**Kick-off: robot vacuum mop with self-emptying dock**

An appliance retailer wants an own-label robot that vacuums and wipes floors in one pass, with a dock that charges it and takes its dust. Its customers have hard floors, rugs and pets, and won't empty a bin every day. We have supplied mouldings and drives to such brands for years. This is our first whole product, so a part used several times over suits us better than a special. Volume is 30,000 sets a year.

The robot:
- passes under furniture 85 mm off the floor; rigid body no more than 350 mm across
- crosses sills of 15 mm, travels at 0.25 m/s or more, and stops at stairs
- maps the rooms and finds its dock
- has a fan giving at least 2,500 Pa
- carries 0.25 kg of dust and water: at least 180 ml of dust and 150 ml of water
- runs two hours at its normal setting, an average of 18 W, on the 14.4 V that our cordless range uses
- weighs at most 3.5 kg full
- lets the owner clear hair from whatever sweeps, without tools

The dock:
- fits within 310 mm wide, 270 mm deep and 360 mm high, without its lead
- stores a month's dust, 3 litres, and lets none out when it is emptied
- takes 230 V through our stock lead with an IEC 60320 C17 connector, and draws less than 900 W

Robot and dock together weigh at most 7 kg. They must pass EN 60335-1 and EN 60335-2-2. Factory cost: €115 a set.

We have moulding, pressing, machining and die-casting shops, a toolroom, a paint line and a board line. Our suppliers cover sheet metal, forgings, extrusions, rubber, foam, textiles, glass, springs, optics, cells and motors.

# The design

**Eighty-five millimetres under the sofa**

Height settles the layout. A turning laser on the roof would map fastest, but it needs a clear view all round and adds some 20 mm. On a 76 mm body that makes 96 mm, which is over the limit, and it costs a motor and a bearing. I fix a point laser in the nose, 64.5 mm up, and let the robot sweep the beam by turning. Mapping is slower, but the cost aim favours it too.

The body is round, so it can turn where it stands. Two hours at 18 W takes 36 Wh. Four 18650 cells in series give 14.4 V × 2.6 Ah = 37.4 Wh, and a second string would double their weight for energy that nobody asked for. Packed two by two they are 37.5 mm high. They lie behind the caster, with the main board above them and the roof's underside at 72 mm. The rear half holds one pull-out container, with the water tank below, next to the cloth, and the dust bin above. The fan stands beside it.

**Grip, sills and edges**

Full, I expect 3.0 kg. On a rug I allow a drag of 0.15 of the weight. At the 3.5 kg limit that is 34 N × 0.15 / 2 × 32.5 mm = 0.08 N m for each 65 mm wheel, against 0.1 N m rated. At a 15 mm sill the edge lies 27 mm ahead of the axle. If the two wheels carry all 3.0 kg, each needs 14.7 N × 27 mm = 0.40 N m, against a peak of 0.45. At the 3.5 kg limit it would be 0.47, which is too much, so the robot must stay below 3.3 kg.

A brushed size 370 motor at 5,200 rpm through 58.8 to 1 gives 88 rpm, or 0.30 m/s. Its 3 W is 5.5 mN m, so 0.32 N m at the wheel before losses. The peak is therefore for moments only. At that peak the last mesh carries 0.45 / 0.0161 = 28 N. Over 4.5 mm of face at module 0.7, with a form factor of 0.3, that is about 30 MPa in acetal, under half its yield of some 65, which is acceptable for short loads. The axle runs in sintered bronze bushes.

Each gearbox is also its wheel's swing arm, pivoted 55 mm ahead of the axle. It drops 22 degrees, which lowers the wheel by 21 mm. The spring pulls with 9 N at a lever of 35 mm, so it presses the wheel down with about 6 N. At full drop the lever is only 16 mm and the spring's share falls to some 1.5 N, plus the arm's own weight. That is a weak spot on deep edges, so the spring's rate and its eye in the cover must be reworked.

A flat floor 10 mm up would meet a sill head-on, so the front half of the chassis slopes up to 19 mm. The caster's cheeks slope too, and runners and skids lead the sill past the roller. One cliff sensor looks down 30 mm ahead of the caster's contact with the floor. Stopping from 0.3 m/s in that distance takes 1.5 m/s², before any delay. Two more look down ahead of the tyres.

**A roller that floats on a sealed air path**

A roller fixed in the chassis would dig into rugs and miss hollows. Mine is 38 mm across and 146 mm long. It hangs in a housing that pivots 46 mm ahead of it, sinks 2 mm and rises 3.3 mm. Two skids on the cover set its bite at 1 mm. The air path must stay shut while it moves, so a rubber bellows joins the housing to a fixed frame, and the bin presses a foam seal on that frame. From the bin the air passes mesh, foam and a pleated H13 filter to the fan.

The roller motor gives 10 W at 9,600 rpm, or 10 mN m. Through 8 to 1 that is 0.08 N m before losses, against 0.05 needed. Three rubber blades alternate with three bristle rows, all straight, so that core and blades are plain extrusions cut to length. Twisted rows would run more smoothly but lose that.

Wheels, side brushes and roller share gears: 20 gears from eight moulds. One side brush fits left and right. Both choices serve the cost aim and our wish for repeated parts.

A small pump feeds four holes above the cloth's front edge. The cloth's plate is fixed under the tank, without a float, so uneven tiles will be wiped unevenly, and rugs will get damp. It needs a sprung lift, unless the retailer, still to be asked, can do without.

**A dock in 270 mm of depth**

A dock with a platform under the robot would align it well, but the robot alone is 314 mm long. So the robot stays on the floor and backs about 50 mm into a recess in a tower. Its contacts are 18 mm wide against 6 mm sprung pins, which leaves room for sideways error. An infrared beacon with three shaded beams guides it in. At rated torque the wheels push with 0.2 / 0.0325 = 6 N, but at peak with up to 28 N. The dock's 3.2 kg on rubber feet should hold about 15 N, so the controller must limit torque while docking.

A loose cup would release dust when tipped out, so I use a bag of 3.5 litres. Dust needs about 20 m/s to travel. In the 27 mm bore of the hose below the riser that is 11.5 l/s, which calls for a mains vacuum motor; I take one of 800 W. It sits under the bag in a closed case, on rubber. With the bag blocked, 18 kPa on roughly 0.029 m² pulls the lid down with some 500 N, hence the ribs in lid and chamber. A pressure switch reports a full bag.

**Making thirty thousand**

A steel chassis disc 1 mm thick would weigh 0.55 kg; in 2 mm ABS it weighs 0.15 kg. At this volume injection moulding also brings the bosses, seats and ribs with it. Most walls are 1.8 to 2.4 mm, with about 1 degree of draft and 0.6 on deep ribs. The dock's base, floor and motor case, which enclose the mains parts, are flame-retardant. Gears are acetal, and wheel hubs and the brush and roller gearboxes nylon. Flat seals and flaps are die-cut, the bellows and the dock's lips are pressed in rubber, the wheel axle is cold headed, and the charging contacts are stamped. Motors, fan, pump, laser, battery, bag and pleated filter are bought.

The robot is built upward on its chassis: sensors and switches, roller module, side drives, wheel modules, fan, laser, board, then bumper and container. Short looms plug in round the board's edges and keep clear of the container. Those to the button board and the dock's floor have a loop of slack, so they are plugged in before closing. Six screws from below hold the shell. Battery, caster, brushes, roller and mop go in last, from underneath, and come out the same way; how hard the caster's snap ring resists is to be tested.

**Check against the brief**

- Height: met, 76.2 mm over the button surround, under 85. Width: met, 316 of 350 mm.
- Sills of 15 mm: to be tested. The peak torque suffices up to 3.3 kg, but friction alone would need a coefficient of 27.4 / 17.5 = 1.57, so the tread must hook on the edge; if its 1.8 mm blocks slip, they must be deepened.
- Speed: met, 0.30 m/s against 0.25. Pick-up, wiping, stopping at stairs, mapping, docking and emptying: to be tested, wiping once the cloth's lift is settled.
- Suction: met at the fan, rated 3,000 Pa against 2,500; less reaches the floor.
- Load: met, with 210 ml of dust (180 needed) and 170 ml of water (150).
- Two hours: to be tested. A new pack lasts 37.4 / 18 = 2.1 h, if the robot keeps to an average of 18 W. There is little margin for ageing: a loss of 4% uses it up, so cells of higher capacity are needed. At full suction the fan alone takes 30 W.
- Mass: 3.0 kg for the full robot and 6.2 kg for the filled set, both estimates to be weighed.
- Clearing hair without tools: met; the side brushes pull off, and the roller swings out once its snapped-on cover is off.
- Dock size: met, 279 × 242 × 327 mm within 310 × 270 × 360.
- Dust store: met, 3.5 litres for 3. Dust escaping at a bag change: open; the bag's 28 mm hole has no shutter in the model yet, and needs one before the test.
- Mains: connector met, with a C18 inlet. Power not shown: about 825 W while charging and emptying leaves 75 W for the motor's tolerance, so its input must be specified as less than 875 W.
- EN 60335: to be tested.
- €115: not costed; a priced parts list must settle it. The fixed laser, shared gears, brushed motors and single brush serve it.

Two weak spots are in the tooling. The blades that form the slits in the brush core shut off at about half a degree and will wear, so they must be exchangeable inserts. The bumper band, button surround, caster and top ring sit close to their neighbours, so their gates must be trimmed flush.

design.py (build123d, millimetres) builds the pieces and their assembly, and ends with product, the parts list, where each made piece names the folder of its shop programs. Its other words: bodies: what moves as one, the first standing still; joins: how the copies of a body hold; joints: a tree, each at 0 in the pose drawn; stops: copies that meet at the end of a range; couples: gears, screws, belts and cables; followers: pushed along until they touch; rolls: how it runs on the floor; springs: their two ends; cables: drawn only; order: each copy with the way it comes from, and how far; show: about six seconds of the product at work; along: threaded on before the wire is fixed; bends: pressed aside as the other moves; limbs: a latch, tab or flap that bends as part of its piece; yearly: how many are made in a year; spec: the ratings, loads, sizes and flows of such a product; drives: what moves each axis; tools: tool points with their payload. Part 1 of 5:

FILE: design.py
import functools
import math

from build123d import *

# The robot stands on the origin with its nose toward -y, so +x is its left. The dock stands behind it.

# ---- Moulding and fastening
DRAFT, DEEP_DRAFT, PIN_DRAFT = 1.0, 0.6, 0.55
WALL, THIN_WALL = 2.0, 1.8
CORNER_R, THIN_CORNER_R = WALL / 2, THIN_WALL / 2  # inside corners
BOSS_D, PILOT, CLEAR = 6.0, 2.3, 3.3  # for 2.9 thread-forming screws
SMALL_BOSS_D, SMALL_PILOT, SMALL_CLEAR = 4.6, 1.75, 2.5  # for 2.2 thread-forming screws
CLIP_GROOVE = (3.2, 0.65)  # diameter and width for a DIN 6799 3.2 clip
SIDES = (1, -1)  # left, right

# ---- Robot, outside
HEIGHT = 76.0
DISC_R, DISC_Z = 141.0, 74.0
SKIRT_R, SKIRT_Z, SKIRT_DRAFT = 153.0, 17.0, 0.75
ROOF_Z = DISC_Z - WALL
BUMPER_TRAVEL, BUMPER_SWAY = 3.0, 2.0  # rearward, and sideways at its ends
BUMPER_Y = -BUMPER_TRAVEL  # centre of the bumper's arc at rest
BUMPER_END_Y, BUMPER_Z = -3.6, 27.5
BAND_Z0, BAND_Z1, BAND_END_Y, BAND_T = 32.5, 68.0, -23.0, 1.3
NOSE_Z0, NOSE_Z1, NOSE_HALF, NOSE_Y = 56.0, 72.2, 28.0, -154.6
LASER_Z, APERTURE = 64.5, (18.0, 10.0)
BUTTON_Y, BUTTON_PITCH, BUTTON_W = -91.0, 21.5, 19.0
PANEL_Y, PANEL_Z, SWITCH_BACK_X = (23.0, 47.0), (26.0, 60.0), 141.5  # side panels behind the bumper's ends
VENT_Y, VENT_Z, VENT_PITCH, VENTS = (66.0, 88.0), 27.0, 5.0, 6  # exhaust slots

# ---- Chassis and what stands on it
FLOOR_Z, FLOOR_TOP, RIM_Z, RUNNER_Z, GATE_DIMPLE = 10.0, 12.0, 20.0, 6.4, (0.0, 44.0)
CHASSIS_R, SILL_RAMP = 150.5, (13.0, 9.0)  # run and rise of the ramp under the front half, for sills of 18
SHELL_SCREWS = [(58.0, -122.0), (128.0, 60.0), (111.0, 90.0)]  # each on both sides; the first guides the bumper
SHELL_SCREW_Z = 55.0
BATTERY, BATTERY_Y, BATTERY_Z, BATTERY_SCREW_X = (70.0, 37.5, 37.5), -58.0, 14.0, 43.0
CONNECTOR_EARS = (-44.5, 10.0)  # x, and y from the middle of the battery
BATTERY_X, BLADE_PRESS, BLADE_STRIP = 0.2, 0.4, (2.0, 0.2)  # the blades hold the pack against the bay's far end, and are still bent back so far; their width and thickness
CONNECTOR_FACE_X = -35.9
BOARD, BOARD_Y, BOARD_Z = (120.0, 86.0, 1.6), -65.0, 57.5
BOARD_SCREWS = [(50.0, -42.0), (19.0, -92.0)]
KEY_BOARD, KEY_BOARD_Z, KEY_SCREW_X = (38.0, 44.0, 1.2), 66.5, 14.5
KEY_BODY, KEY_HEIGHT, KEY_STEM_D, KEY_TRAVEL = (5.2, 1.4), 3.4, 2.0, 0.5
SENSOR_BOARD, SENSOR_HOLE_X, SENSOR_EYES = (20.0, 10.0, 1.2), -7.0, (0.8, 6.4)  # the eyes are the emitter and the receiver
CLIFF_NOSE_Y, CLIFF_SIDE, CLIFF_Z = -135.2, (111.5, -51.0), 17.0  # one sensor ahead of the caster and one ahead of each tyre
CLIFF_LENS, CLIFF_LENS_Z = (4.4, 5.6, 1.2), 11.0
WALL_SENSOR, WALL_SENSOR_ANGLE, SENSOR_Z = (-111.0, -86.0), -72.0, 43.0  # it looks through the band at a slant, so that the band's reflection misses the receiver
WALL_WINDOW, WALL_WINDOW_X = (14.0, 15.0), -125.0
FRONT_SENSORS, FRONT_RECEIVER = [(-80.0, -125.0, -1), (0.0, -149.0, -1), (80.0, -125.0, 1)], (-21.0, -153.0)  # x, y, and the side on which the eyes lie
LASER_SCREW, LASER_BASE_Z = (9.0, -119.0), 58.0
BUMPER_SPRING, BUMPER_SPRING_Y = (46.5, 35.0), (-145.0, -131.0)
SWITCH, SWITCH_HOLES, LEVER_PIVOT, LEVER_LENGTH, PLUNGER_X = (12.8, 5.8, 6.5), (3.25, 1.5), (-5.6, 5.9), 12.0, -2.0
LEVER_FREE, LEVER_PRESSED, LEVER_END = 14.0, 2.0, -1.0  # degrees above flat; it trips at 7.5
BUMPER_SWITCH, DROP_SWITCH, BIN_SWITCH = (27.0, -126.5, 28.5), (92.0, -38.0, 25.95), (0.0, 24.97, 14.0)
STRIP_SCREW_R, STRIP_SCREW_ANGLES = 150.2, (14.0, 44.0, 75.0)
SPEAKER, SPEAKER_D = (100.0, 66.0), 28.0
CONTACT_X, CONTACT_W, CONTACT_T, CONTACT_Z, CONTACT_R, CONTACT_TAB = 48.0, 18.0, 0.4, (62.4, 71.5), 0.5, 7.0
RECEIVER, RECEIVER_AT = (4.8, 5.0, 5.5), (10.5, 142.5, 62.5)

# ---- Caster
CASTER_Y, CASTER_TRAIL, CASTER_D, CASTER_W, CASTER_TOP, CASTER_BOSS_Z = -110.0, 5.0, 20.0, 12.0, 27.0, 38.0
CASTER_SKIRT_Z, CASTER_CHEEK_Z = 12.5, 3.0
STEM_D, STEM_Z, STEM_LENGTH, STEM_GROOVE, STEM_HEAD = 4.0, 21.0, 19.6, (17.2, 17.85, 3.1), (5.5, 0.8)

# ---- Gears: module, teeth, profile shift
PINION, FIRST_WHEEL = (0.5, 11, 0.3), (0.5, 44, -0.3)
FIRST_PINION, SECOND_WHEEL = (0.6, 12, 0.3), (0.6, 46, -0.3)
SECOND_PINION, OUTPUT_WHEEL = (0.7, 12, 0.3), (0.7, 46, -0.3)  # 58.8 to 1 for wheels and side brushes
IDLER, ROLLER_WHEEL = (0.6, 36, -0.3), (0.6, 24, 0.3)  # 8 to 1 for the roller
DRIVE_MESHES = [(OUTPUT_WHEEL, SECOND_PINION), (SECOND_WHEEL, FIRST_PINION), (FIRST_WHEEL, PINION)]
ROLLER_MESHES = [(ROLLER_WHEEL, IDLER), (IDLER, FIRST_PINION), (FIRST_WHEEL, PINION)]
WHEEL_TRAIN, BRUSH_TRAIN, ROLLER_TRAIN = (178.0, 159.0, 113.5), (180.0, 180.0, 180.0), (55.0, 30.0, 40.0)  # headings from shaft to shaft
CASE_FLOOR, CASE_RIM, CASE_TOP = 1.8, 12.7, 14.5
GEAR_Z0, GEAR_Z1, GEAR_BORE = 2.1, 12.4, 2.25
FIRST_WHEEL_Z, SECOND_TOP, OUTPUT_Z = 3.2, 11.2, 2.7  # faces that take the gates, well clear of floor and lid
THRUST_D, END_PLAY = 4.4, 0.3  # the bosses that those faces run on
GEAR_PIN_D, GEAR_PIN_Z, GEAR_PIN_LENGTH = 2.0, 0.6, 14.0
FACE_370, FACE_385 = (17.0, 3.0, 6.1, 1.6), (16.0, 2.5, 10.0, 2.5)  # faces of can motors: pitch and thread of the holes, diameter and height of the boss
HEX, JOURNAL_D = 5.0, 7.0

# ---- Wheel modules
WHEEL_D, WHEEL_W, TRACK, TYRE_SEAT_D, TREAD_BLOCKS = 65.0, 15.0, 220.0, 57.0, 20
AXLE_Z = WHEEL_D / 2
ARM_X = TRACK / 2 + WHEEL_W / 2 + 1
ARM_PIVOT, ARM_PIN_D, ARM_NOSE_R, ARM_DROP = (-55.0, -2.5), 4.0, 4.6, 22.0  # in the arm, from the axle
ARM_SCREWS, ARM_PEG, ARM_PEG_D = [(19.8, -3.0), (-24.0, 18.0), (-51.0, 5.5)], (-28.0, 29.0), 4.2
WHEEL_SPRING_X, WHEEL_SPRING_EYE = ARM_X + 7, (31.0, 53.0)
COVER_X, COVER_Y, COVER_TOP, COVER_R = (98.0, 137.6), (-63.0, 39.0), 69.0, 5.0
COVER_SCREWS = [(116.0, -68.0), (112.0, 44.0), (129.0, 44.0)]

# ---- Side brushes
BRUSH, BRUSH_R, TUFTS, TUFT_ANGLES = (90.0, -79.0), 72.0, 3, (15.0, 17.0)  # first tuft of the left and right brush
BRUSH_KNEE_R, BRUSH_ARM_R, BRUSH_Z, BRUSH_RAKE, BRUSH_ARM_D, TUFT_D = 32.0, 42.0, 6.9, 15.0, 4.8, 3.0
BRUSH_HUB_Z, BRUSH_CORE, BRUSH_SNAP_Z, BRUSH_BARB = (3.4, 9.5), 12.0, (4.4, 6.0), 0.35
BRUSH_HEADING, BRUSH_CASE_Z = 24.0, 29.0  # gearbox
BRUSH_LID_SCREWS, BRUSH_EARS = [(19.8, 0.0), (-38.0, 15.8), (-38.0, -15.8)], [(-22.0, -21.5), (-58.0, 20.0), (-58.0, -18.5)]

# ---- Roller module
ROLLER_Y, ROLLER_D, ROLLER_HALF, CORE_D, ROLLER_ROWS, ROLLER_BITE = -6.0, 38.0, 73.0, 22.0, 6, 1.0
ROLLER_Z = ROLLER_D / 2 - ROLLER_BITE
HOOD_HALF, HOOD_Z, HOOD_LEDGE_Z, HOOD_BAND, CHIMNEY_TOP, CHIMNEY_Y = 80.0, 9.0, 16.0, 23.7, 57.0, 11.0
FLOAT_Y, FLOAT_ARM_X, SADDLE_X, SADDLE_TOP, FLOAT_ANGLES = -52.0, 62.0, 68.0, 18.3, (-2.5, 4.1)  # the roller sinks 2 and rises 3.3
ROLLER_LID_SCREWS, ROLLER_EARS = [(-10.4, 3.8), (47.4, 33.3), (32.4, 10.5)], [(-8.0, 24.0), (27.0, -2.0)]
HOOK_X, HOOK_W = 47.0, 9.0
ROLLER_FLATS, ROLLER_SWING = 4.8, 10.0
THROAT_HALF, THROAT_Z, THROAT_SEAL_T = 24.0, (36.0, 52.0), 5.0
SPIGOT, BELLOWS_FOLD, FRAME_Y, FRAME_HALF, FRAME_TOP = (1.5, 2.6), 4.0, (26.5, 28.5), 33.5, 65.0

# ---- Container: filled to 170 ml of water below and 210 ml of dust above
CONTAINER = [(36.3, 32.0), (47.2, 94.0), (101.0, 94.0), (101.0, 104.0), (47.6, 140.0)]  # half of the rim
TANK_Z, BIN_Z, BIN_TOP, LID_TOP = 12.2, 30.5, 59.5, 61.5
BAY_HALF, BAY_TOP = 103.5, 62.0
PORT_X, PORT_HALF, PORT_Z = 79.5, 12.5, (37.0, 52.0)
PORT_FLAP, RETURN_FLAP, INLET_FLAP = (35.6, 21.5, 1.5), (36.0, 21.5, 2.5), (2 * THROAT_HALF + 4, 23.0, 1.0)
FILL, VALVE, MOP_POST, MOP_PEG_D, GRIP_D = (22.0, 122.0), (74.0, 18.6), (50.0, 118.0), 7.0, 10.0
LID_LIP, BIN_SEAL_T, FILTER_SEAL_T = 3.4, 2.0, 3.0
FILTER_AT, FILTER_TURN, FILTER_SPAN, FILTER_H, PLEAT_PITCH = (-41.6, 62.0), 10.0, (-15.0, 53.0), 25.0, 2.0
FILTER_STACK, MESH_T = (9.0, 33.0, 36.0, 38.0), 0.2  # faces of the H13 filter, foam and mesh, in from the wall
OUTLET_HALF, OUTLET_Z = 20.0, (45.0, 56.0)
LATCH_TRAVEL, LATCH_Y, LATCH_Z, LATCH_SEAT_Z, LATCH_LIP_Z = 3.3, 145.5, 38.0, 26.0, 57.0
TOOTH_HALF, TOOTH_Z, TOOTH_LAND, TOOTH_RAMP, TOOTH_RIB = 6.0, 64.8, 1.1, 22.0, 1.4  # the latch's tooth; its lead-in, in degrees, is on two ribs
MOP_Y, MOP_HALF, MOP_R, CLOTH_T = 70.0, 118.0, 146.0, 3.0
DRIP_Y, DRIP_HOLES, DRIP_PEG_X = 78.0, [(20.0, 1.1), (60.0, 1.4)], 76.0  # the outer holes are larger, to even the flow
PUMP_SCREWS = [(56.0, 50.0), (84.0, 50.0)]
PUMP, PUMP_OUTLET, BARB_D, BARB_BORE, COUPLING_Y = (70.0, 64.0, 21.0), (66.0, 24.0), 3.2, 1.3, 91.0

# ---- Suction fan
FAN_OFFSET, FAN_D, FAN_EYE, FAN_Z, FAN_GASKET_T = 36.0, 57.0, 28.0, (14.0, 40.0), 2.0
DUCT_Z, DUCT_FLOOR_Z, DUCT_MOUTH, DUCT_EARS = (42.8, 60.5), 41.5, 33.2, [(14.0, -33.0), (-14.0, 33.0)]

# ---- Dock, about its own centre
DOCK_Y = 222.0
OVAL_A, OVAL_B, OVAL_SIDE_R, DOCK_WALL = 139.5, 120.0, 109.5, 2.4
FOOT_H, BASE_Z, DECK_Z = 3.0, 5.0, 152.0
RECESS_R, RECESS_LAND_Y, RECESS_BLEND = 185.0, -71.0, (106.6, -64.0, 7.4)  # x, y and radius of the blend at its edges
SHELL_Z, NOTCH_Z, LEG_Y, LEG_R, SEAM_Z = 12.0, 148.0, -55.0, 42.0, 319.0
WINDOW_HALF, WINDOW_Z, WINDOW_R, BEZEL_W = 78.0, (212.0, 285.0), 30.0, 4.5
RING_Z, DOCK_TOP, LID_INSET, LID_GAP = 322.9, 326.5, 12.5, 1.3
RING_DISH, DISH_UNDER, FINGER_HALF, FINGER_Z = (4.4, 1.2), 320.2, 28.0, 317.6  # inset and depth of the dish in the ring
MOUTH_X, MOUTH_HALF, MOUTH_Z, MOUTH_R, HOSE_Z = 80.0, 20.0, (25.0, 66.0), 162.0, 46.0
LIP_R, LIP_W, LIP_T, LIP_PRESS, LIP_OPENING_Z = 152.0, 4.2, 0.8, 0.35, (32.0, 59.0)
PIN_Z, PIN_TIP_Y, PIN_TRAVEL, SLEEVE_Y, PIN_PAD_Y = 70.0, -76.76, (-1.5, 2.5), -69.0, -39.0
PIN_HEAD, PIN_SHANK, PIN_GROOVE, PIN_NOSE_R = (6.0, 18.0), (4.0, 42.0), (39.25, 39.9, 3.2), 1.5
BEACON_Z, BEACON_Y, BEACON_PITCH, BEACON_LED_DEPTH = 65.0, (-41.0, -29.5), 4.5, 4.4

# ---- Inside the dock
DECK_UNDER, DOCK_CORNER_R = DECK_Z - DOCK_WALL, DOCK_WALL / 2
TONGUE_GAP = 8.0  # the rear shell's upper tongue starts this far from the seam
CHAMBER_INSET, CHAMBER_FLAT_X, CHAMBER_FLAT_Y, CHAMBER_Z, FLANGE_Z = 22.0, 60.0, 88.0, (163.0, 319.2), 306.0
CHAMBER_LEG, RING_SCREWS = (45.0, 80.0), [(92.0, 76.0), (92.0, -76.0)]
FLOOR_RIBS = ((-88.0, -60.0, -22.0, 20.0), (-60.0, -32.0, -4.0, 26.0, 54.0))  # in x and in y
FLANGE_FLAT_Y = -116.0  # a flat on the chamber's flange keeps its gate clear of the shell
BAG_RIB_PITCH, BAG_RIB_H, BAG_LEAN, WALL_RIBS = 14.0, 5.0, 1.5, 30  # ribs inside the chamber; those on the wall lean as the bag does
HINGE, HINGE_ARM_X, HINGE_ARM_W, LID_ANGLE = (113.0, RING_Z - 12), 8.0, 12.0, 95.0
HINGE_HALF = HINGE_ARM_X + HINGE_ARM_W / 2
NECK_R, SPOKE_W, SPOKE_ANGLE, HINGE_PIN_D, STOP_R, ARM_FOOT_Y = (14.4, 19.9), 6.4, 266.0, 3.0, 9.0, (91.2, 104.9)
MAGNET_AT, MAGNET, MAGNET_Z = (72.0, -62.0), (8.0, 3.0), (315.9, 319.4)  # in the chamber and in the lid, 0.5 apart
VACUUM_Y, CASE_R, CASE_Z, CASE_EAR_R, CASE_EAR_Z = 35.0, 58.0, 42.0, 63.0, 141.0
HOSE_BORE, HOSE_D, HOSE_Y, HOSE_TOP, INLET_Z, RISER_Z, RISER_WALL = 28.0, 32.0, 8.0, 122.0, 280.0, (104.0, 260.0), 1.5
BAG_CARD, BAG_X, BAG_SEAL_T, PRESSURE_SWITCH, SWITCH_LEAD_HOLE = (70.0, 64.0, 1.8), 49.6, 2.0, (-16.0, 205.0), (72.0, -24.0)
BAG_LEAD_Z, LEAD_HOLE_X, EXHAUST_FILTER_Y = 234.0, 38.0, (100.0, 108.0)
FLOOR_SCREWS, FLOOR_SCREW_Z, DOCK_FLOOR_TOP = [(108.0, -35.0), (75.0, 75.0)], 80.0, 5.5
FEET = [(100.0, -52.0), (50.0, 88.0)]
POWER_BOARD, POWER_AT, POWER_HOLES = (110.0, 70.0, 1.6), (-30.0, 20.0, 13.0), (50.0, 30.0)
DISPLAY_BOARD, DISPLAY_AT, DISPLAY_HOLE_Z, DECK_HOLE = (36.0, 102.0, 1.6), (-109.0, 248.5), 47.0, (-118.0, 0.0)
GRILLE_HALF, GRILLE_Z, GRILLE_PITCH, GRILLE_SLOTS = 36.0, 50.0, 7.0, 7
MAINS_Y, MAINS_Z, MAINS_SCREW_X, MAINS_GAP = 106.0, 17.0, 20.0, (33.0, 29.0)  # IEC 60320 C18 flange inlet, holes 40 apart; the gap passes a C17 plug

# ---- Plug sockets: the edge of the board, as the heading of the socket's mouth, and the place along it
MAIN_SOCKETS = {"left sensors": (0, -33.0), "left brush": (0, -20.0), "left wheel": (0, -5.5), "keys": (0, 11.0), "roller": (0, 35.0),
                "right sensors": (180, -33.0), "right brush": (180, -20.0), "right wheel": (180, -5.5), "battery": (180, 11.5), "fan": (180, 35.0),
                "speaker": (90, 42.0), "pump": (90, 32.5), "power switch": (90, 23.0), "left receiver": (90, 14.0), "charge": (90, 3.0), "right receiver": (90, -14.0),
                "container": (90, -26.0), "left bumper": (270, 40.0), "laser": (270, 26.0), "nose sensors": (270, -26.0), "right bumper": (270, -40.0)}
POWER_SOCKETS = {"mains": (90, 30.0), "switches": (270, -13.0), "pins": (270, -25.0), "beacon": (270, -38.0), "display": (180, -12.0)}
MOTOR_SOCKET, MOTOR_SOCKET_PITCH = (49.0, 10.0), 7.92  # an upright JST VH plug
KEY_SOCKET, DISPLAY_SOCKET, SENSOR_SOCKET_X = (90, 13.0), (180, -20.0), 5.5


# ======== Sketches and features ========
PLANES = {"X": Plane.YZ, "Y": Plane.XZ, "Z": Plane.XY}


def polar(radius, angle, centre=(0, 0)):
    return centre[0] + radius * math.cos(math.radians(angle)), centre[1] + radius * math.sin(math.radians(angle))


def twins(spots):
    """Each spot on the left and on the right."""
    return [(side * x, y) for side in SIDES for x, y in spots]


def corners(x, y):
    return twins([(x, y), (x, -y)])


def face_up(shape):
    face = shape.faces()[0]
    return face if face.normal_at().Z > 0 else -face


def disc(d, at=(0, 0)):
    with BuildSketch() as sketch:
        with Locations(at):
            Circle(d / 2)
    return face_up(sketch.sketch)


def discs(d, spots):
    return [disc(d, at) for at in spots]


def poly(points, radius=0):
    """A polygon; a third number at a corner is its own radius."""
    face = face_up(Face(Wire.make_polygon([p[:2] for p in points])))
    for p in points:
        if r := p[2] if len(p) > 2 else radius:
            face = face.fillet_2d(r, [face.vertices().sort_by_distance((*p[:2], 0))[0]])
    return face_up(face)


def rect(x0, x1, y0, y1, radius=0):
    return poly([(x0, y0), (x1, y0), (x1, y1), (x0, y1)], radius)


def box_at(width, height, at=(0, 0), radius=0):
    return rect(at[0] - width / 2, at[0] + width / 2, at[1] - height / 2, at[1] + height / 2, radius)


def hexagon(across):
    return poly([polar(across / math.sqrt(3), 60 * k) for k in range(6)])


def hull(*circles):
    """The outline drawn tight round circles (x, y, r)."""
    def outermost(angle):
        return max(circles, key=lambda c: c[0] * math.cos(math.radians(angle)) + c[1] * math.sin(math.radians(angle)) + c[2])

    ring = [outermost(k + 0.5) for k in range(360)]
    ring = [c for c, before in zip(ring, ring[-1:] + ring) if c is not before]
    pairs = list(zip(ring, ring[1:] + ring[:1]))
    normals = [math.degrees(math.atan2(b[1] - a[1], b[0] - a[0]) - math.acos((a[2] - b[2]) / math.dist(a[:2], b[:2]))) for a, b in pairs]
    edges = []
    for (a, b), enter, leave in zip(pairs, normals[-1:] + normals, normals):
        edges.append(Edge.make_three_point_arc(*(polar(a[2], t, a) for t in (enter, enter + (leave - enter) % 360 / 2, leave))))
        edges.append(Edge.make_line(polar(a[2], leave, a), polar(b[2], leave, b)))
    return face_up(Face(Wire(edges)))


def slot(start, end, width):
    return hull((*start, width / 2), (*end, width / 2))


def web(start, end, width):
    """A rib from the wall of one post to the wall of the next."""
    heading = math.degrees(math.atan2(end[1] - start[1], end[0] - start[0]))
    return poly([polar(width / 2, heading + way * 90, polar(reach, heading, spot)) for spot, reach, way in ((start, 2, 1), (start, 2, -1), (end, -2.6, -1), (end, -2.6, 1))])


def merged(first, *others):
    return face_up(first.fuse(*others).clean()) if others else first


def grown(outline, by):
    return face_up(Face(outline.outer_wire().offset_2d(by))) if by else outline


def both(outline):
    """An outline on the left and, mirrored, on the right."""
    return [outline, face_up(outline.mirror(Plane.YZ))]


def filleted(outline, height, draft, root, tip):
    """A drafted boss on z = 0, with a fillet at its root and a radius round its tip."""
    sunk = root / 50  # the fillet runs out just under the face that carries it
    solid = Solid.extrude(Pos(Z=-1) * face_up(outline), (0, 0, height + 1))
    solid = solid.draft(solid.faces().sort_by(Axis.Z)[1:-1], Plane.XY, draft)
    if tip:
        solid = solid.fillet(tip, solid.faces().sort_by(Axis.Z)[-1].edges())
    floor = Pos(-500, -500, -2 - sunk) * Solid.make_box(1000, 1000, 2)
    if root:
        whole = solid + floor
        solid = whole.fillet(root, whole.edges().filter_by_position(Axis.Z, -1.1 * sunk, 0).filter_by(lambda edge: edge.length < 999))
    return (solid - floor).solid()


def prism(outline, start, end, draft=DRAFT, along="Z", root=0, tip=0):
    """The outline at start, drawn to end along an axis and narrowing by the draft; root and tip are the radii at its ends."""
    start, end = (-start, -end) if along == "Y" else (start, end)
    rise = (0, 0, abs(end - start))
    if root or tip:
        solid = filleted(outline, rise[2], draft, root, tip)
    else:
        solid = Solid.extrude_taper(face_up(outline), rise, draft) if draft else Solid.extrude(outline, rise)
    return PLANES[along].offset(start).location * (solid if (end > start) == (solid.center().Z > 0) else solid.mirror(Plane.XY))


def pad(outlines, start, end, draft=DRAFT, along="Z", mode=Mode.ADD, at=Location(), **radii):
    """Extrudes one outline or several into the part that is being built."""
    outlines = outlines if isinstance(outlines, list) else [outlines]
    add([at * prism(outline, start, end, draft, along, **radii) for outline in outlines], mode=mode)


def pocket(outlines, start, end, draft=DRAFT, along="Z", at=Location(), **radii):
    pad(outlines, start, end, draft, along, Mode.SUBTRACT, at, **radii)


def holes(d, spots, start, end, along="Z"):
    pocket(discs(d, spots), start, end, 0, along)


def cored(d, spots, mouth, end, along="Z"):
    """Deep moulded holes, of this diameter at the mouth."""
    pocket(discs(d, spots), mouth, end, PIN_DRAFT, along)


def turned(profile, start=0, arc=360, centre=(0, 0)):
    """A profile of (r, z) points revolved about an upright axis."""
    return Pos(*centre) * Rot(Z=start) * Solid.revolve(Plane.XZ * poly(profile), arc, Axis.Z)


def bosses(spots, root, tip, depth, d=BOSS_D, pilot=PILOT, blend=0):
    """Screw bosses with their pilot holes."""
    pad(discs(d + abs(tip - root) * math.tan(math.radians(2 * DEEP_DRAFT)), spots), root, tip, DEEP_DRAFT, root=blend)
    cored(pilot, spots, tip, tip + math.copysign(depth, root - tip))


def posts(spots, root, tip, tip_d=BOSS_D, solid_end=8.0, hole=PILOT, floor=None):
    """Tall bosses, cored out from the root and filleted on the floor. With a thin end and a clearance hole they are wells for a screw's head."""
    def across(z):
        return tip_d + abs(tip - z) * math.tan(math.radians(2 * DRAFT))

    foot = floor or root
    pad(discs(across(foot), spots), foot, tip, root=CORNER_R if floor else 0)
    pocket(discs(across(root) - 3, spots), root, tip + math.copysign(solid_end, root - tip))
    cored(hole, spots, tip, tip + math.copysign(solid_end, root - tip))


def wells(spots, root, tip):
    posts(spots, root, tip, 10.5, WALL, CLEAR)


def rounded_tube(half, z0, z1, radius, rows):
    """A rounded rectangle lofted along y through rows (grow, y)."""
    return Solid.make_loft([(Plane.XZ.offset(-y) * rect(-half - grow, half + grow, z0 - grow, z1 + grow, radius + grow)).outer_wire() for grow, y in rows], ruled=True)


def mirrored(left):
    with BuildPart() as right:
        add(left.mirror(Plane.YZ))
    return right.part


def lever_top(angle):
    """How high the tip of a microswitch's lever stands above the switch's foot."""
    return LEVER_PIVOT[1] + LEVER_LENGTH * math.sin(math.radians(angle)) + 1.4 * math.cos(math.radians(angle))


# ======== Gear trains ========
def pitch_radius(gear):
    return gear[0] * gear[1] / 2


def tip_radius(gear):
    return pitch_radius(gear) + gear[0] * (0.9 + gear[2])


def teeth(gear):
    """Involute teeth at 20 degrees, each thinned by 0.1 module for backlash, the first on +x."""
    module, count, shift = gear
    pressure = math.radians(20)
    base, tip, root = pitch_radius(gear) * math.cos(pressure), tip_radius(gear), pitch_radius(gear) - module * (1.25 - shift)

    def half_angle(r):
        roll = math.acos(min(base / r, 1))
        return math.degrees((math.pi / 2 + 2 * shift * math.tan(pressure) - 0.1) / count + math.tan(pressure) - pressure - math.tan(roll) + roll)

    flank, edges = (root, pitch_radius(gear), tip), []
    for k in range(count):
        middle = 360 * k / count
        rising, falling = ([polar(r, middle + way * half_angle(r)) for r in flank] for way in (-1, 1))
        edges += [Edge.make_three_point_arc(*rising), Edge.make_line(rising[-1], falling[-1]), Edge.make_three_point_arc(*falling[::-1]),
                  Edge.make_line(falling[0], polar(root, middle + 360 / count - half_angle(root)))]
    return face_up(Face(Wire(edges)))


def shafts(meshes, headings, hand=1, output_turn=0):
    """(x, y, turn) of each shaft from the output to the motor, turned so that the teeth mesh."""
    found = [(0.0, 0.0, output_turn)]
    for (near, far), heading in zip(meshes, headings):
        heading = heading if hand > 0 else 180 - heading
        turn = heading + 180 + (180 - (found[-1][2] - heading) * near[1]) / far[1]
        found.append((*polar(pitch_radius(near) + pitch_radius(far), heading, found[-1]), turn))
    return found


def motor_screws(meshes, headings, face):
    motor = shafts(meshes, headings)[-1]
    return [polar(face[0] / 2, headings[-1] + way * 90, motor) for way in SIDES]


def lobes(meshes, headings, grow):
    """Circles (x, y, r) that clear each gear, and the motor's screws."""
    radii = [tip_radius(near) + 0.7 for near, _ in meshes] + [11.9]
    return [(x, y, r + grow) for (x, y, _), r in zip(shafts(meshes, headings), radii)]


def gear_case(outline, meshes, headings, screws, face=FACE_370):
    """The tub of a gearbox, with its motor face on z = 0."""
    *pins, motor = [s[:2] for s in shafts(meshes, headings)[1:]]
    pad(outline(1.9), 0, CASE_RIM, DEEP_DRAFT)
    pocket(outline(0), CASE_RIM, CASE_FLOOR, DEEP_DRAFT, tip=THIN_CORNER_R)
    holes(2 * face[1] - 0.2, motor_screws(meshes, headings, face), CASE_FLOOR, CASE_FLOOR + 1)  # flat seats for the screws' heads
    bosses(screws, 0, CASE_RIM, CASE_RIM, SMALL_BOSS_D, SMALL_PILOT)
    pad(disc(THRUST_D, pins[-1]), CASE_FLOOR, FIRST_WHEEL_Z - END_PLAY)
    holes(GEAR_PIN_D - 0.02, pins, GEAR_PIN_Z, FIRST_WHEEL_Z)
    holes(face[2] + 0.1, [motor], 0, CASE_FLOOR)
    holes(face[1] + 0.2, motor_screws(meshes, headings, face), 0, CASE_FLOOR)


def gear_lid(outline, meshes, headings, screws):
    """The lid of a gearbox, set to the tub by the two gear pins."""
    pad(merged(outline(1.7), *discs(SMALL_BOSS_D + 0.6, screws)), CASE_RIM, CASE_TOP, 0)
    holes(SMALL_CLEAR, screws, CASE_RIM, CASE_TOP)
    pins, end = [s[:2] for s in shafts(meshes, headings)[1:3]], GEAR_PIN_Z + GEAR_PIN_LENGTH + 0.2
    pad(discs(5, pins), CASE_TOP, end + 0.8, 0)
    pad(disc(THRUST_D, pins[0]), CASE_RIM, SECOND_TOP + END_PLAY)
    holes(GEAR_PIN_D - 0.02, pins, SECOND_TOP, end)
    pad(disc(2.6, shafts(meshes, headings)[-1][:2]), CASE_RIM, 7.7)  # keeps the pinion on its shaft


def d_shaft(d):
    """A motor shaft with its flat."""
    return face_up(disc(d) - rect(d / 2 - 0.4, d, -d, d))


def motor_pinion(shaft, start):
    with BuildPart() as p:
        pad(teeth(PINION), start, 6.9, 0)
        pocket(d_shaft(shaft - 0.04), start, 6.9, 0)
    return p.part


def make_motor_pinion():
    return motor_pinion(2.0, 2.4)


def make_roller_pinion():
    return motor_pinion(2.3, 2.8)


def make_first_gear():
    with BuildPart() as p:
        pad(teeth(FIRST_WHEEL), FIRST_WHEEL_Z, 6.0, 0)
        pad(teeth(FIRST_PINION), 6.0, 11.8, 0)
        pad(disc(4.6), 11.8, GEAR_Z1, 0)
        holes(GEAR_BORE, [(0, 0)], GEAR_Z0, GEAR_Z1)
    return p.part


def make_second_gear():
    with BuildPart() as p:
        pad(teeth(SECOND_WHEEL), 7.8, SECOND_TOP, 0)
        pad(teeth(SECOND_PINION), 2.4, 7.8, 0)
        pocket(disc(22) - disc(9), SECOND_TOP, 9.8, 0)
        pad(disc(5), GEAR_Z0, 2.4, 0)
        holes(GEAR_BORE, [(0, 0)], GEAR_Z0, GEAR_Z1)
    return p.part


def output_wheel():
    pad(teeth(OUTPUT_WHEEL), OUTPUT_Z, 7.2, 0)
    pocket(disc(26) - disc(10), 7.2, 5.9, 0)
    pocket(disc(26) - disc(10), OUTPUT_Z, 4.0, 0)


def make_wheel_gear():
    with BuildPart() as p:
        output_wheel()
        pad(disc(10), OUTPUT_Z, 11.2, 0)
        pocket(hexagon(HEX - 0.04), OUTPUT_Z, 11.2, 0)
        pocket(disc(6.6), 11.2, 9.6, 10)  # lead-in
    return p.part


def spindle_notches():
    """A notch in each of two flats, for the barbs of the brush."""
    low, high = (BRUSH_CASE_Z - z for z in BRUSH_SNAP_Z)
    floor = HEX / 2 - BRUSH_BARB - 0.05
    return [prism(poly([(way * y, z) for y, z in ((floor, high), (floor, low - 0.3), (HEX / 2 + 0.1, low + 0.1), (30, low + 0.1), (30, high))]), -3, 3, 0, "X") for way in SIDES]


def make_brush_gear():
    """Output gear and spindle in one."""
    shoulder, end = BRUSH_CASE_Z - BRUSH_HUB_Z[1] - 0.1, BRUSH_CASE_Z - BRUSH_HUB_Z[0]
    with BuildPart() as p:
        output_wheel()
        pad(disc(10), GEAR_Z0, 7.2, 0)
        pad(disc(9), 7.2, GEAR_Z1)
        pad(disc(JOURNAL_D), 0, GEAR_Z0, 0)
        pad(disc(JOURNAL_D + 0.08), GEAR_Z1, shoulder, PIN_DRAFT)
        pad(hexagon(HEX), shoulder, end - 0.5, 0)
        pad(hexagon(HEX), end - 0.5, end, 35)  # lead-in
        add(spindle_notches(), mode=Mode.SUBTRACT)
        cored(3, [(0, 0)], 0, shoulder - 1)
        holes(1.6, [(0, 0)], shoulder - 1, end)
    return p.part


def make_idler_gear():
    with BuildPart() as p:
        pad(teeth(IDLER), 7.6, SECOND_TOP, 0)
        pad(disc(4.8), 7.6, GEAR_Z0)
        holes(GEAR_BORE, [(0, 0)], GEAR_Z0, GEAR_Z1)
    return p.part


def two_flats(play=0):
    return face_up(disc(JOURNAL_D + play) & box_at(20, ROLLER_FLATS + play))


def make_roller_gear():
    """Its two flats drive the slot in the roller's end."""
    with BuildPart() as p:
        pad(teeth(ROLLER_WHEEL), 7.2, 11.4, 0)
        pad(disc(9), 7.2, GEAR_Z0)
        pad(disc(9), 11.4, GEAR_Z1, 0)
        pad(disc(JOURNAL_D), -4.4, CASE_TOP, 0)
        pad(two_flats(), -4.4, -8.8)
        cored(3.1, [(0, 0)], CASE_TOP, -3)
    return p.part


# ======== Robot: shell, top and bumper ========
def skirt_radius(z):
    return SKIRT_R - (z - SKIRT_Z) * math.tan(math.radians(SKIRT_DRAFT))


def skirt(inset, z0=SKIRT_Z, z1=70.0):
    """All that lies within the rear wall."""
    return turned([(0, z0), (skirt_radius(z0) - inset, z0), (skirt_radius(z1) - inset, z1), (0, z1)], -90)


def button_outline(grow=0):
    return slot((0, BUTTON_Y - BUTTON_PITCH / 2), (0, BUTTON_Y + BUTTON_PITCH / 2), BUTTON_W + 2 * grow)


def side_panel(side):
    """The shallow panel behind each end of the bumper, with the power switch on the left and exhaust slots on the right."""
    panel = prism(rect(*PANEL_Y, *PANEL_Z, 5), side * 135, side * 200, 0, "X") - skirt(0.9)
    if side > 0:
        openings = [box_at(6.1, 13, (sum(PANEL_Y) / 2, sum(PANEL_Z) / 2))]
    else:
        openings = [slot((VENT_Y[0], VENT_Z + k * VENT_PITCH), (VENT_Y[1], VENT_Z + k * VENT_PITCH), 2.4) for k in range(VENTS)]
    return [panel, *(prism(opening, side * (SWITCH_BACK_X if side > 0 else 118), side * 200, 0, "X") for opening in openings)]


def contact_place(side):
    """A contact leans with the wall."""
    return Rot(Z=-side * math.degrees(math.asin(CONTACT_X / skirt_radius(66)))) * Pos(0, CONTACT_FACE, 66) * Rot(X=SKIRT_DRAFT) * Pos(0, -CONTACT_FACE, -66)


CONTACT_FACE = skirt_radius(66) - 0.3  # the flat land that a contact lies on
BUTTON_SPOTS = [(0, BUTTON_Y + way * BUTTON_PITCH / 2) for way in SIDES]
DISC_PEGS = [(95.0, 30.0), (-70.0, 70.0)]


def make_upper_shell():
    wall = [(skirt_radius(SKIRT_Z), SKIRT_Z), (skirt_radius(71), 71), (151.4, 72.2), (148.6, 73.4), (148, 75.4), (DISC_R + 0.3, 75.4), (DISC_R + 0.3, DISC_Z),
            (130, DISC_Z), (130, ROOF_Z), (147, ROOF_Z, CORNER_R), (skirt_radius(70) - WALL, 70, CORNER_R), (SKIRT_R - WALL, SKIRT_Z)]
    (receiver_x, receiver_y, receiver_z), switch_y = RECEIVER_AT, sum(PANEL_Y) / 2
    fin_x, back_y = receiver_x - RECEIVER[0] / 2, receiver_y - RECEIVER[1] / 2
    with BuildPart() as p:
        # A rib backs the power switch and ties into the wall; a fin beside each dock receiver shades it from the other side
        pad(poly([(SWITCH_BACK_X - 1.8, switch_y + 4), (SWITCH_BACK_X - 1.8, switch_y - 5.4), (155, switch_y - 5.4), (155, switch_y - 3.3), (SWITCH_BACK_X + 0.5, switch_y - 3.3),
                  (SWITCH_BACK_X + 0.5, switch_y + 4)]), ROOF_Z, sum(PANEL_Z) / 2 - 8, DEEP_DRAFT)
        pad(both(poly([(fin_x - 1.4, 155), (fin_x - 1.4, back_y - 1.4), (fin_x + 1.2, back_y - 1.4), (fin_x + 1.2, back_y + 0.05), (fin_x + 0.05, back_y + 0.05), (fin_x + 0.05, 155)])), ROOF_Z, receiver_z, DEEP_DRAFT)
        add(skirt(1.2, SKIRT_Z, ROOF_Z), mode=Mode.INTERSECT)
        pad(disc(2 * DISC_R - 0.8), ROOF_Z, DISC_Z, 0)
        add(turned(wall, 0, 180))
        add(turned([(DISC_R - 2.2, ROOF_Z), (DISC_R - 2.1, 69.4), (DISC_R - 0.4, 69.4), (DISC_R - 0.4, ROOF_Z)], 180, 180))
        pocket(rect(-BAY_HALF, BAY_HALF, 100, 160), SKIRT_Z, BAY_TOP, DEEP_DRAFT)  # bay for the container
        for side in SIDES:
            add(side_panel(side), mode=Mode.SUBTRACT)
            pocket(box_at(CONTACT_W + 0.4, 2, (0, CONTACT_FACE + 1)), BAY_TOP, HEIGHT, 0, at=contact_place(side))
            pad(box_at(CONTACT_W + 3, 1, (0, CONTACT_FACE - 1.5)), 71, BAY_TOP + 0.5, 0, at=contact_place(side))
            pocket(box_at(CONTACT_W + 0.4, 6, (0, CONTACT_FACE)), BAY_TOP - 1, CONTACT_Z[0] + 1.2, 0, at=contact_place(side))
        pocket(both(rect(fin_x + 0.2, fin_x + 9, 146, 155)), BAY_TOP - 1, receiver_z + RECEIVER[2])
        # Ribs stop the roller housing, straddle the throat frame and hold the container down; a cross rib stiffens the roof
        for y0, y1, z in ((-2, 9, floated(CHIMNEY_Y - 0.65, CHIMNEY_TOP, FLOAT_ANGLES[1])), (-2, 135, FRAME_TOP + 0.2), (FRAME_Y[0] - 4, FRAME_Y[0] + 0.05, LID_TOP + 0.2), (FRAME_Y[1] + 0.1, 135, LID_TOP + 0.2)):
            pad(both(rect(19.3, 20.7, y0, y1)), ROOF_Z, z, DEEP_DRAFT)
        pad(rect(-139, 139, -12.7, -11.3), ROOF_Z, COVER_TOP + 0.2)
        guide = twins(SHELL_SCREWS[:1])
        pad([box_at(*size, at) for at in guide for size in ((11, 1.5), (1.5, 11))], ROOF_Z, SHELL_SCREW_Z + 2.6, DEEP_DRAFT)
        bosses(twins(SHELL_SCREWS), ROOF_Z, SHELL_SCREW_Z, 16)
        bosses(twins([(KEY_SCREW_X, BUTTON_Y)]), ROOF_Z, KEY_BOARD_Z + KEY_BOARD[2], 6.4, SMALL_BOSS_D, SMALL_PILOT)
        pocket(button_outline(0.3), ROOF_Z, DISC_Z, 0)
        holes(4.2, DISC_PEGS, ROOF_Z, DISC_Z)
    return p.part


def make_top_disc():
    with BuildPart() as p:
        add(turned([(0, DISC_Z), (DISC_R, DISC_Z), (DISC_R, HEIGHT - 0.8), (DISC_R - 0.8, HEIGHT), (0, HEIGHT)], 90))
        pocket(button_outline(1.5), DISC_Z, HEIGHT, 0)
        pad(discs(4, DISC_PEGS), DISC_Z, ROOF_Z, 0)
    return p.part


def make_button_bezel():
    with BuildPart() as p:
        pad(button_outline(1.4), DISC_Z, HEIGHT + 0.2, 0)
        pocket(button_outline(0.3), DISC_Z, HEIGHT + 0.2, 0)
    return p.part


def make_button_key():
    """The rear of the two dished keys; its flange is caught under the roof, and its stem sits on the switch's plunger."""
    def half(grow, gap=0.05):
        return face_up(button_outline(grow) & rect(-20, 20, BUTTON_Y + gap, 0))

    stem_z = KEY_BOARD_Z + KEY_BOARD[2] + KEY_HEIGHT
    with BuildPart() as p:
        pad(half(1.5), ROOF_Z - 1.2, ROOF_Z, 0)
        pad(half(0), ROOF_Z, HEIGHT + 0.1)
        pocket(half(-1.6, 1.4), ROOF_Z - 1.2, DISC_Z - 0.4)
        pad(disc(4, BUTTON_SPOTS[0]), DISC_Z - 0.4, stem_z - 1.2)
        holes(KEY_STEM_D - 0.02, BUTTON_SPOTS[:1], stem_z - 1.2, stem_z)
        with Locations((*BUTTON_SPOTS[0], HEIGHT + 19)):
            Sphere(20.2, rotation=(90, 0, 0), mode=Mode.SUBTRACT)
    return p.part


BUMPER_OUTSIDE = [(156.5, BUMPER_Z), (155.3, BAND_Z1), (155.5, 68.6), (155.5, 71.0), (154.9, 71.6), (147.3, 73.3), (146.5, 75.3), (141.4, 75.6)]
BUMPER_INSIDE = [(141.4, 73.7), (145.0, 73.2), (145.8, 71.6), (151.9, 70.1), (152.5, 69.2), (153.6, BUMPER_Z)]
STRIP_SCREWS = twins([polar(STRIP_SCREW_R, angle - 90, (0, BUMPER_Y)) for angle in STRIP_SCREW_ANGLES])


def front_arc(profile):
    return turned(profile, 180, 180, (0, BUMPER_Y))


def bumper_hull(inset=0):
    """All that lies within the bumper's outer face."""
    outside = [(r - inset, z) for r, z in BUMPER_OUTSIDE]
    return front_arc([(100, BUMPER_Z), *outside, (100, outside[-1][1])])


def band_face(outer):
    """A line (r, z) so far outside the band's seat."""
    return [(155.1 + outer, BAND_Z0 - 1), (153.7 + outer, BAND_Z1 + 1)]


def band_edges(shrink):
    """What lies within the band's rounded ends, and its dip under the nose."""
    z0, z1 = BAND_Z0 + shrink, BAND_Z1 - shrink
    side_view = poly([(-170, z0), (BAND_END_Y - shrink, z0, 24), (BAND_END_Y - shrink, z1, 9), (-170, z1)])
    nose = [(60, z1 + 5), (60, z1 + 0.4), (39.5 + shrink, z1 + 0.4, 9), (27 + shrink, 54.5 - shrink, 9)]
    front_view = poly(nose + [(-x, *rest) for x, *rest in nose[::-1]])
    return prism(side_view, -170, 170, 0, "X"), prism(front_view, -170, -130, 0, "Y")


def band_shape(shrink, outer):
    """The dark band: one strip with rounded ends that dips under the nose."""
    within, dip = band_edges(shrink)
    return (front_arc(band_face(outer) + band_face(0)[::-1]) & within) - dip


def nose_outline(shrink=0):
    return rect(shrink - NOSE_HALF, NOSE_HALF - shrink, NOSE_Z0 + shrink, NOSE_Z1 - shrink, 6)


def nose_notch():
    """The laser bezel's seat, with a scoop in the rim above it."""
    return prism(merged(nose_outline(), poly([(-26, 69.5), (26, 69.5), (35, HEIGHT), (-35, HEIGHT)])), -175, NOSE_Y + THIN_WALL, 0, "Y")


def guide_slots():
    x, y = SHELL_SCREWS[0]
    return [prism(outline, 0, 59, 0) for outline in both(slot((x, y - BUMPER_TRAVEL + 0.15), (x, y - 0.15), BOSS_D + 0.4))]


def strip_pilots():
    return [prism(outline, 0, BUMPER_Z + 6.5, 0) for outline in discs(SMALL_PILOT, STRIP_SCREWS)]


def disc_gap():
    """Room round the top disc for the bumper's travel and sway."""
    return prism(disc(2 * (DISC_R + BUMPER_SWAY), (0, BUMPER_SWAY - BUMPER_TRAVEL - 0.4)), 73, 110, 0)


def front_windows():
    """Behind the band: a window for each eye of the front sensors, one for the dock receiver, and one for the wall sensor."""
    eyes = [(box_at(4.2, 7, (x + side * eye, SENSOR_Z), 1), y) for x, y, side in FRONT_SENSORS for eye in SENSOR_EYES]
    return [*(prism(outline, y - 22, y, DEEP_DRAFT, "Y") for outline, y in eyes), prism(disc(3.8, (FRONT_RECEIVER[0], SENSOR_Z)), -162, FRONT_RECEIVER[1], DEEP_DRAFT, "Y"),
            prism(box_at(*WALL_WINDOW, (WALL_WINDOW_X, SENSOR_Z), 2), -106, -76, DEEP_DRAFT, "Y")]


def make_bumper():
    """A knock from the side turns it a degree about the far guide, and trips the near switch with 2 N."""
    guide_x, guide_y = SHELL_SCREWS[0]
    sensor_bosses = [(x + side * SENSOR_HOLE_X, y) for x, y, side in FRONT_SENSORS]
    finger = (BUMPER_SWITCH[0] + 5.3, BUMPER_SWITCH[2] + SWITCH[1] / 2)
    with BuildPart() as p:
        # Behind the wall: guide tongues, spring pegs, switch fingers, sensor bosses, light barriers, a receiver's seat and lugs for the strip
        pad(both(rect(guide_x - 7, guide_x + 7, SHELL_SCREW_Z - 0.2, SHELL_SCREW_Z + 2.6)), -150, guide_y + 8, 0.5, "Y")
        pad(discs(6.6, twins([BUMPER_SPRING])), -153, BUMPER_SPRING_Y[0], DRAFT, "Y")
        pad(discs(4, twins([BUMPER_SPRING])), BUMPER_SPRING_Y[0], BUMPER_SPRING_Y[0] + 4, DRAFT, "Y")
        pad(both(box_at(5, 3.6, finger)), -157, -143, DRAFT, "Y")
        pad(both(box_at(1.8, 3, finger)), -143, BUMPER_SWITCH[1] - lever_top(LEVER_FREE) - 0.2, DRAFT, "Y")
        for x, y in sensor_bosses:
            pad(disc(SMALL_BOSS_D + 0.6, (x, SENSOR_Z)), y - 16, y, DRAFT, "Y")
        for x, y, side in FRONT_SENSORS:
            pad(box_at(1.5, SENSOR_BOARD[1], (x + side * sum(SENSOR_EYES) / 2, SENSOR_Z)), y - 16, y - 0.2, DEEP_DRAFT, "Y")
        pad(box_at(RECEIVER[0] + 1.4, RECEIVER[2] + 1.4, (FRONT_RECEIVER[0], SENSOR_Z), 1), -158, FRONT_RECEIVER[1], DRAFT, "Y")
        for x, y in STRIP_SCREWS:
            pad(rect(x - 2.6, x + 2.6, BUMPER_Z - 0.5, BUMPER_Z + 7.7), y - 24, y + 2.6, DEEP_DRAFT, "Y")
        add(bumper_hull(2), mode=Mode.INTERSECT)
        add(front_arc(BUMPER_OUTSIDE + BUMPER_INSIDE))
        pocket(rect(-170, 170, BUMPER_END_Y, 0), 0, 80, 0)
        lap = [(skirt_radius(z) + BUMPER_SWAY, z) for z in (BAND_Z1, BUMPER_Z + 3)]
        pad(both(poly([*lap, (156.4, BUMPER_Z + 3), (155.3, BAND_Z1)])), BUMPER_END_Y, 0.5, 0.5, "Y")  # laps over the shell
        add(band_shape(0, 4), mode=Mode.SUBTRACT)
        add(nose_notch(), mode=Mode.SUBTRACT)
        add([disc_gap(), *front_windows()], mode=Mode.SUBTRACT)
        for x, y in sensor_bosses:
            cored(SMALL_PILOT, [(x, SENSOR_Z)], y, y - 6, "Y")
        add(guide_slots() + strip_pilots(), mode=Mode.SUBTRACT)
    return p.part


def make_bumper_band():
    with BuildPart() as p:
        add(band_shape(0.15, BAND_T))
    return p.part

def make_bumper_strip():
    section = [(147.2, -WALL), (155, -WALL), (155.2, -4), (156.8, -4), (158, -2), (157.95, 1.4), (157.7, 2.6), (156.7, 2.6), (156.65, 0), (147.2, 0)]
    with BuildPart() as p:
        add(front_arc([(r, BUMPER_Z + z) for r, z in section]))
        pocket(rect(-170, 170, -6, 0), 0, 40, 0)
        pocket(both(rect(120, COVER_X[1] + BUMPER_SWAY, COVER_Y[0] - BUMPER_TRAVEL - 0.6, -36, COVER_R + 0.6)), BUMPER_Z - WALL, BUMPER_Z, 0)  # clears the wheel covers
        holes(SMALL_CLEAR, STRIP_SCREWS, BUMPER_Z - WALL, BUMPER_Z)
    return p.part


def aperture(grow=0):
    half = (APERTURE[0] - APERTURE[1]) / 2
    return slot((-half, LASER_Z), (half, LASER_Z), APERTURE[1] + 2 * grow)


def make_laser_bezel():
    middle = (0, LASER_Z + 1.2)
    with BuildPart() as p:
        pad(nose_outline(0.02), NOSE_Y + THIN_WALL, -165, DEEP_DRAFT, "Y")
        add(bumper_hull(), mode=Mode.INTERSECT)
        pocket(box_at(52, 16.6, middle, 7), NOSE_Y - 4, NOSE_Y, 24, "Y")
        seam = box_at(47.4, 12.2, middle, 5) - box_at(46.4, 11.2, middle, 4.5) - box_at(22, 6, (0, LASER_Z - 4))  # round the flat face
        pocket(face_up(seam), NOSE_Y, NOSE_Y + 0.4, 0, "Y")
        pocket(aperture(0.05), NOSE_Y - 1, NOSE_Y + 3, 0, "Y")
    return p.part


def make_laser_window():
    with BuildPart() as p:
        pad(aperture(), NOSE_Y + 0.4, NOSE_Y + THIN_WALL, 0, "Y")
        pad(aperture(1), NOSE_Y + THIN_WALL, NOSE_Y + THIN_WALL + 1.1, 0, "Y")
    return p.part


def make_charging_contact():
    """A clip over the lower edge of the shell's rear band."""
    (z0, z1), front, back, t, r = CONTACT_Z, CONTACT_FACE, CONTACT_FACE - WALL, CONTACT_T, CONTACT_R
    section = [(front + t, z1), (front + t, z0, r + t), (back - t, z0, r + t), (back - t, z0 + CONTACT_TAB), (back, z0 + CONTACT_TAB), (back, z0 + t, r), (front, z0 + t, r), (front, z1)]
    with BuildPart() as p:
        pad(poly(section), -CONTACT_W / 2, CONTACT_W / 2, 0, "X")
    return p.part


# ======== Side brushes ========
CORE_FLAT = HEX / 2 + 0.06


def raked_z(r):
    return BRUSH_Z - (r - BRUSH_KNEE_R) * math.tan(math.radians(BRUSH_RAKE))


def raked(d, r0, r1):
    """A round that runs down the rake of an arm."""
    return Solid.extrude(Plane.YZ.offset(r0) * disc(d, (0, raked_z(r0))), (r1 - r0, 0, raked_z(r1) - raked_z(r0)))


def straight_tufts():
    """As moulded in, each tuft reaches 5.3 below the floor, which bends it."""
    return [Rot(Z=360 * k / TUFTS) * raked(TUFT_D, BRUSH_ARM_R - 8, BRUSH_R) for k in range(TUFTS)]


def finger_slits():
    slit = face_up(rect(-1.9, 1.9, 1.6, CORE_FLAT + 1.8) - rect(-1.1, 1.1, 0, CORE_FLAT + 1))
    return [Rot(Z=turn) * prism(slit, BRUSH_HUB_Z[0], BRUSH_HUB_Z[1] - 1, PIN_DRAFT) for turn in (0, 180)]


def make_brush_core():
    """The hard centre of a brush: four flats drive it, and two barbed fingers snap into the spindle with 10 N."""
    (z0, z1), (low, high), flat, tip = BRUSH_HUB_Z, BRUSH_SNAP_Z, CORE_FLAT, HEX / 2 - BRUSH_BARB
    barb = [(flat + 0.2, low - 0.1), (flat, low - 0.1), (tip, low + 0.3), (tip, low + 0.6), (flat, high - 0.3), (flat + 0.2, high - 0.3)]
    with BuildPart() as p:
        pad(hexagon(BRUSH_CORE), z0, z1, DEEP_DRAFT)
        pocket(hexagon(2 * flat), z0, low + 0.45, 0)
        pocket(hexagon(2 * flat + 0.09), z1, low + 0.45, PIN_DRAFT)
        add(finger_slits(), mode=Mode.SUBTRACT)
        for turn in (0, 180):
            pad(poly(barb), -1.1, 1.1, 0, "X", at=Rot(Z=turn))
    return p.part


def core_envelope():
    return prism(hexagon(BRUSH_CORE), *BRUSH_HUB_Z, DEEP_DRAFT)


def make_side_brush_hub():
    z0, z1 = BRUSH_HUB_Z
    with BuildPart() as p:
        add(turned([(0, z0), (8.5, z0), (12, BRUSH_Z - 1), (12.2, BRUSH_Z), (12, z1), (0, z1)], 60))
        for k in range(TUFTS):
            pad(disc(BRUSH_ARM_D, (0, BRUSH_Z)), 8, BRUSH_KNEE_R, 0, "X", at=Rot(Z=360 * k / TUFTS))
            add(Rot(Z=360 * k / TUFTS) * raked(BRUSH_ARM_D, BRUSH_KNEE_R, BRUSH_ARM_R))
        add([core_envelope(), *straight_tufts()], mode=Mode.SUBTRACT)
    return p.part


def make_bristle_tuft():
    """A bundle that fans out where the floor bends it."""
    rows = [(BRUSH_ARM_R, raked_z(BRUSH_ARM_R), TUFT_D + 0.4, TUFT_D + 0.2), (52, 2.2, 4.6, 2.8), (63, 1.2, 8.0, 2.0), (BRUSH_R, 0.8, 12.5, 1.5)]  # r, z, width, height
    with BuildPart() as p:
        for r, z, width, height in rows:
            with BuildSketch(Plane.YZ.offset(r)):
                with Locations((0, z)):
                    Ellipse(width / 2, height / 2)
        loft()
        add(raked(TUFT_D, BRUSH_ARM_R - 8, BRUSH_ARM_R))
    return p.part


# ======== Robot: wheel modules ========
# An arm lies in its own xy plane: the axle on the origin, +x to the rear, +y up, +z outboard.
PIVOT = (ARM_PIVOT[0], AXLE_Z + ARM_PIVOT[1])  # y and z in the robot
WHEEL_Z0, WHEEL_Z1 = -1 - WHEEL_W, -1


def arm_outline(grow):
    output, second, first, motor = lobes(DRIVE_MESHES, WHEEL_TRAIN, grow)
    nose = (*ARM_PIVOT, ARM_NOSE_R - 1.9 + grow)
    return merged(hull(output, second, nose), hull(first, motor, (*ARM_PIVOT, nose[2] - 0.3)))


def drop_stop_y():
    """Where the arm's lower flank meets the floor of the chassis at full drop."""
    x, y, r = lobes(DRIVE_MESHES, WHEEL_TRAIN, 1.9)[1]
    reach = math.dist((x, y), ARM_PIVOT)
    normal = math.atan2(y - ARM_PIVOT[1], x - ARM_PIVOT[0]) - math.acos((ARM_NOSE_R - r) / reach) - math.radians(ARM_DROP)
    return PIVOT[0] + (ARM_NOSE_R - math.sin(normal) * (FLOOR_TOP - PIVOT[1])) / math.cos(normal)


def make_left_wheel_arm():
    motor = shafts(DRIVE_MESHES, WHEEL_TRAIN)[-1]
    with BuildPart() as p:
        pad(hull((*ARM_PEG, 3.4), (motor[0] + 2, motor[1] - 2, 9)), 0, 3.2, DEEP_DRAFT)
        gear_case(arm_outline, DRIVE_MESHES, WHEEL_TRAIN, ARM_SCREWS)
        pad(disc(ARM_PEG_D + 0.12, ARM_PEG), 3.2, 11.5)
        pad(disc(8.4, ARM_PIVOT), CASE_FLOOR, CASE_RIM)
        pad(disc(8.4, ARM_PIVOT), 0, COVER_X[0] + WALL + 0.4 - ARM_X)
        cored(ARM_PIN_D + 0.8, [ARM_PIVOT], CASE_RIM, -20)  # bears at its inboard end
        pad(disc(13), 0, -4.2)
        holes(8.92, [(0, 0)], -4.2, CASE_FLOOR)
        pocket(disc(9.5), -4.2, -2.8, 10)
        pad(disc(24) - disc(21.4), 0, -3, 0)  # a lip that runs in the wheel and keeps hair from the axle
    return p.part


def make_left_arm_lid():
    with BuildPart() as p:
        gear_lid(arm_outline, DRIVE_MESHES, WHEEL_TRAIN, ARM_SCREWS)
        pad(disc(10.4), CASE_RIM, CASE_TOP - 3, 0)
        holes(6.92, [(0, 0)], CASE_TOP - 3, CASE_TOP)
        pad(disc(8, ARM_PIVOT), CASE_TOP, COVER_X[1] - WALL - 0.3 - ARM_X, 0)
        holes(ARM_PIN_D + 0.2, [ARM_PIVOT], CASE_RIM, 20)
    return p.part


def make_right_wheel_arm():
    return mirrored(make_left_wheel_arm())


def make_right_arm_lid():
    return mirrored(make_left_arm_lid())


AXLE_STEPS = (WHEEL_Z0, -4.8, OUTPUT_Z, 11.0, CASE_TOP + 1.9)  # wheel seat, journal, gear seat, journal
AXLE_JOURNALS, AXLE_END = (5.95, 3.95), WHEEL_Z0 - 1.8
AXLE_GROOVES = (WHEEL_Z0 - 0.15 - CLIP_GROOVE[1], CASE_TOP + 0.25)  # one clip keeps the wheel on, the other the axle in


def make_wheel_axle():
    z0, z1, z2, z3, z4 = AXLE_STEPS
    with BuildPart() as p:
        pad(hexagon(HEX), z0, z1, 0)
        pad(disc(AXLE_JOURNALS[0]), z1, z2, 0)
        pad(hexagon(HEX), z2, z3, 0)
        pad(disc(AXLE_JOURNALS[1]), z3, z4, 0)
        pad(disc(AXLE_JOURNALS[1]), z0, AXLE_END, 0)
        chamfer(p.edges().group_by(Axis.Z)[-1], 0.3)
        for z in AXLE_GROOVES:
            pocket(disc(5) - disc(CLIP_GROOVE[0]), z, z + CLIP_GROOVE[1], 0)
    return p.part


def make_wheel_hub():
    web = WHEEL_Z0 + WALL
    with BuildPart() as p:
        pad(disc(TYRE_SEAT_D), WHEEL_Z0, WHEEL_Z1, DEEP_DRAFT)
        pocket(disc(TYRE_SEAT_D - 4), WHEEL_Z1, web)
        for k in range(6):
            pad(rect(4, TYRE_SEAT_D / 2 - 1.5, -0.75, 0.75), web, AXLE_STEPS[1] - 1, DEEP_DRAFT, at=Rot(Z=60 * k))
        pad(disc(10.5), web, AXLE_STEPS[1])
        pocket(hexagon(HEX - 0.04), WHEEL_Z0, WHEEL_Z1, 0)
        pocket(disc(6.6), AXLE_STEPS[1], WHEEL_Z0 + 8, 5)  # lead-in
    return p.part
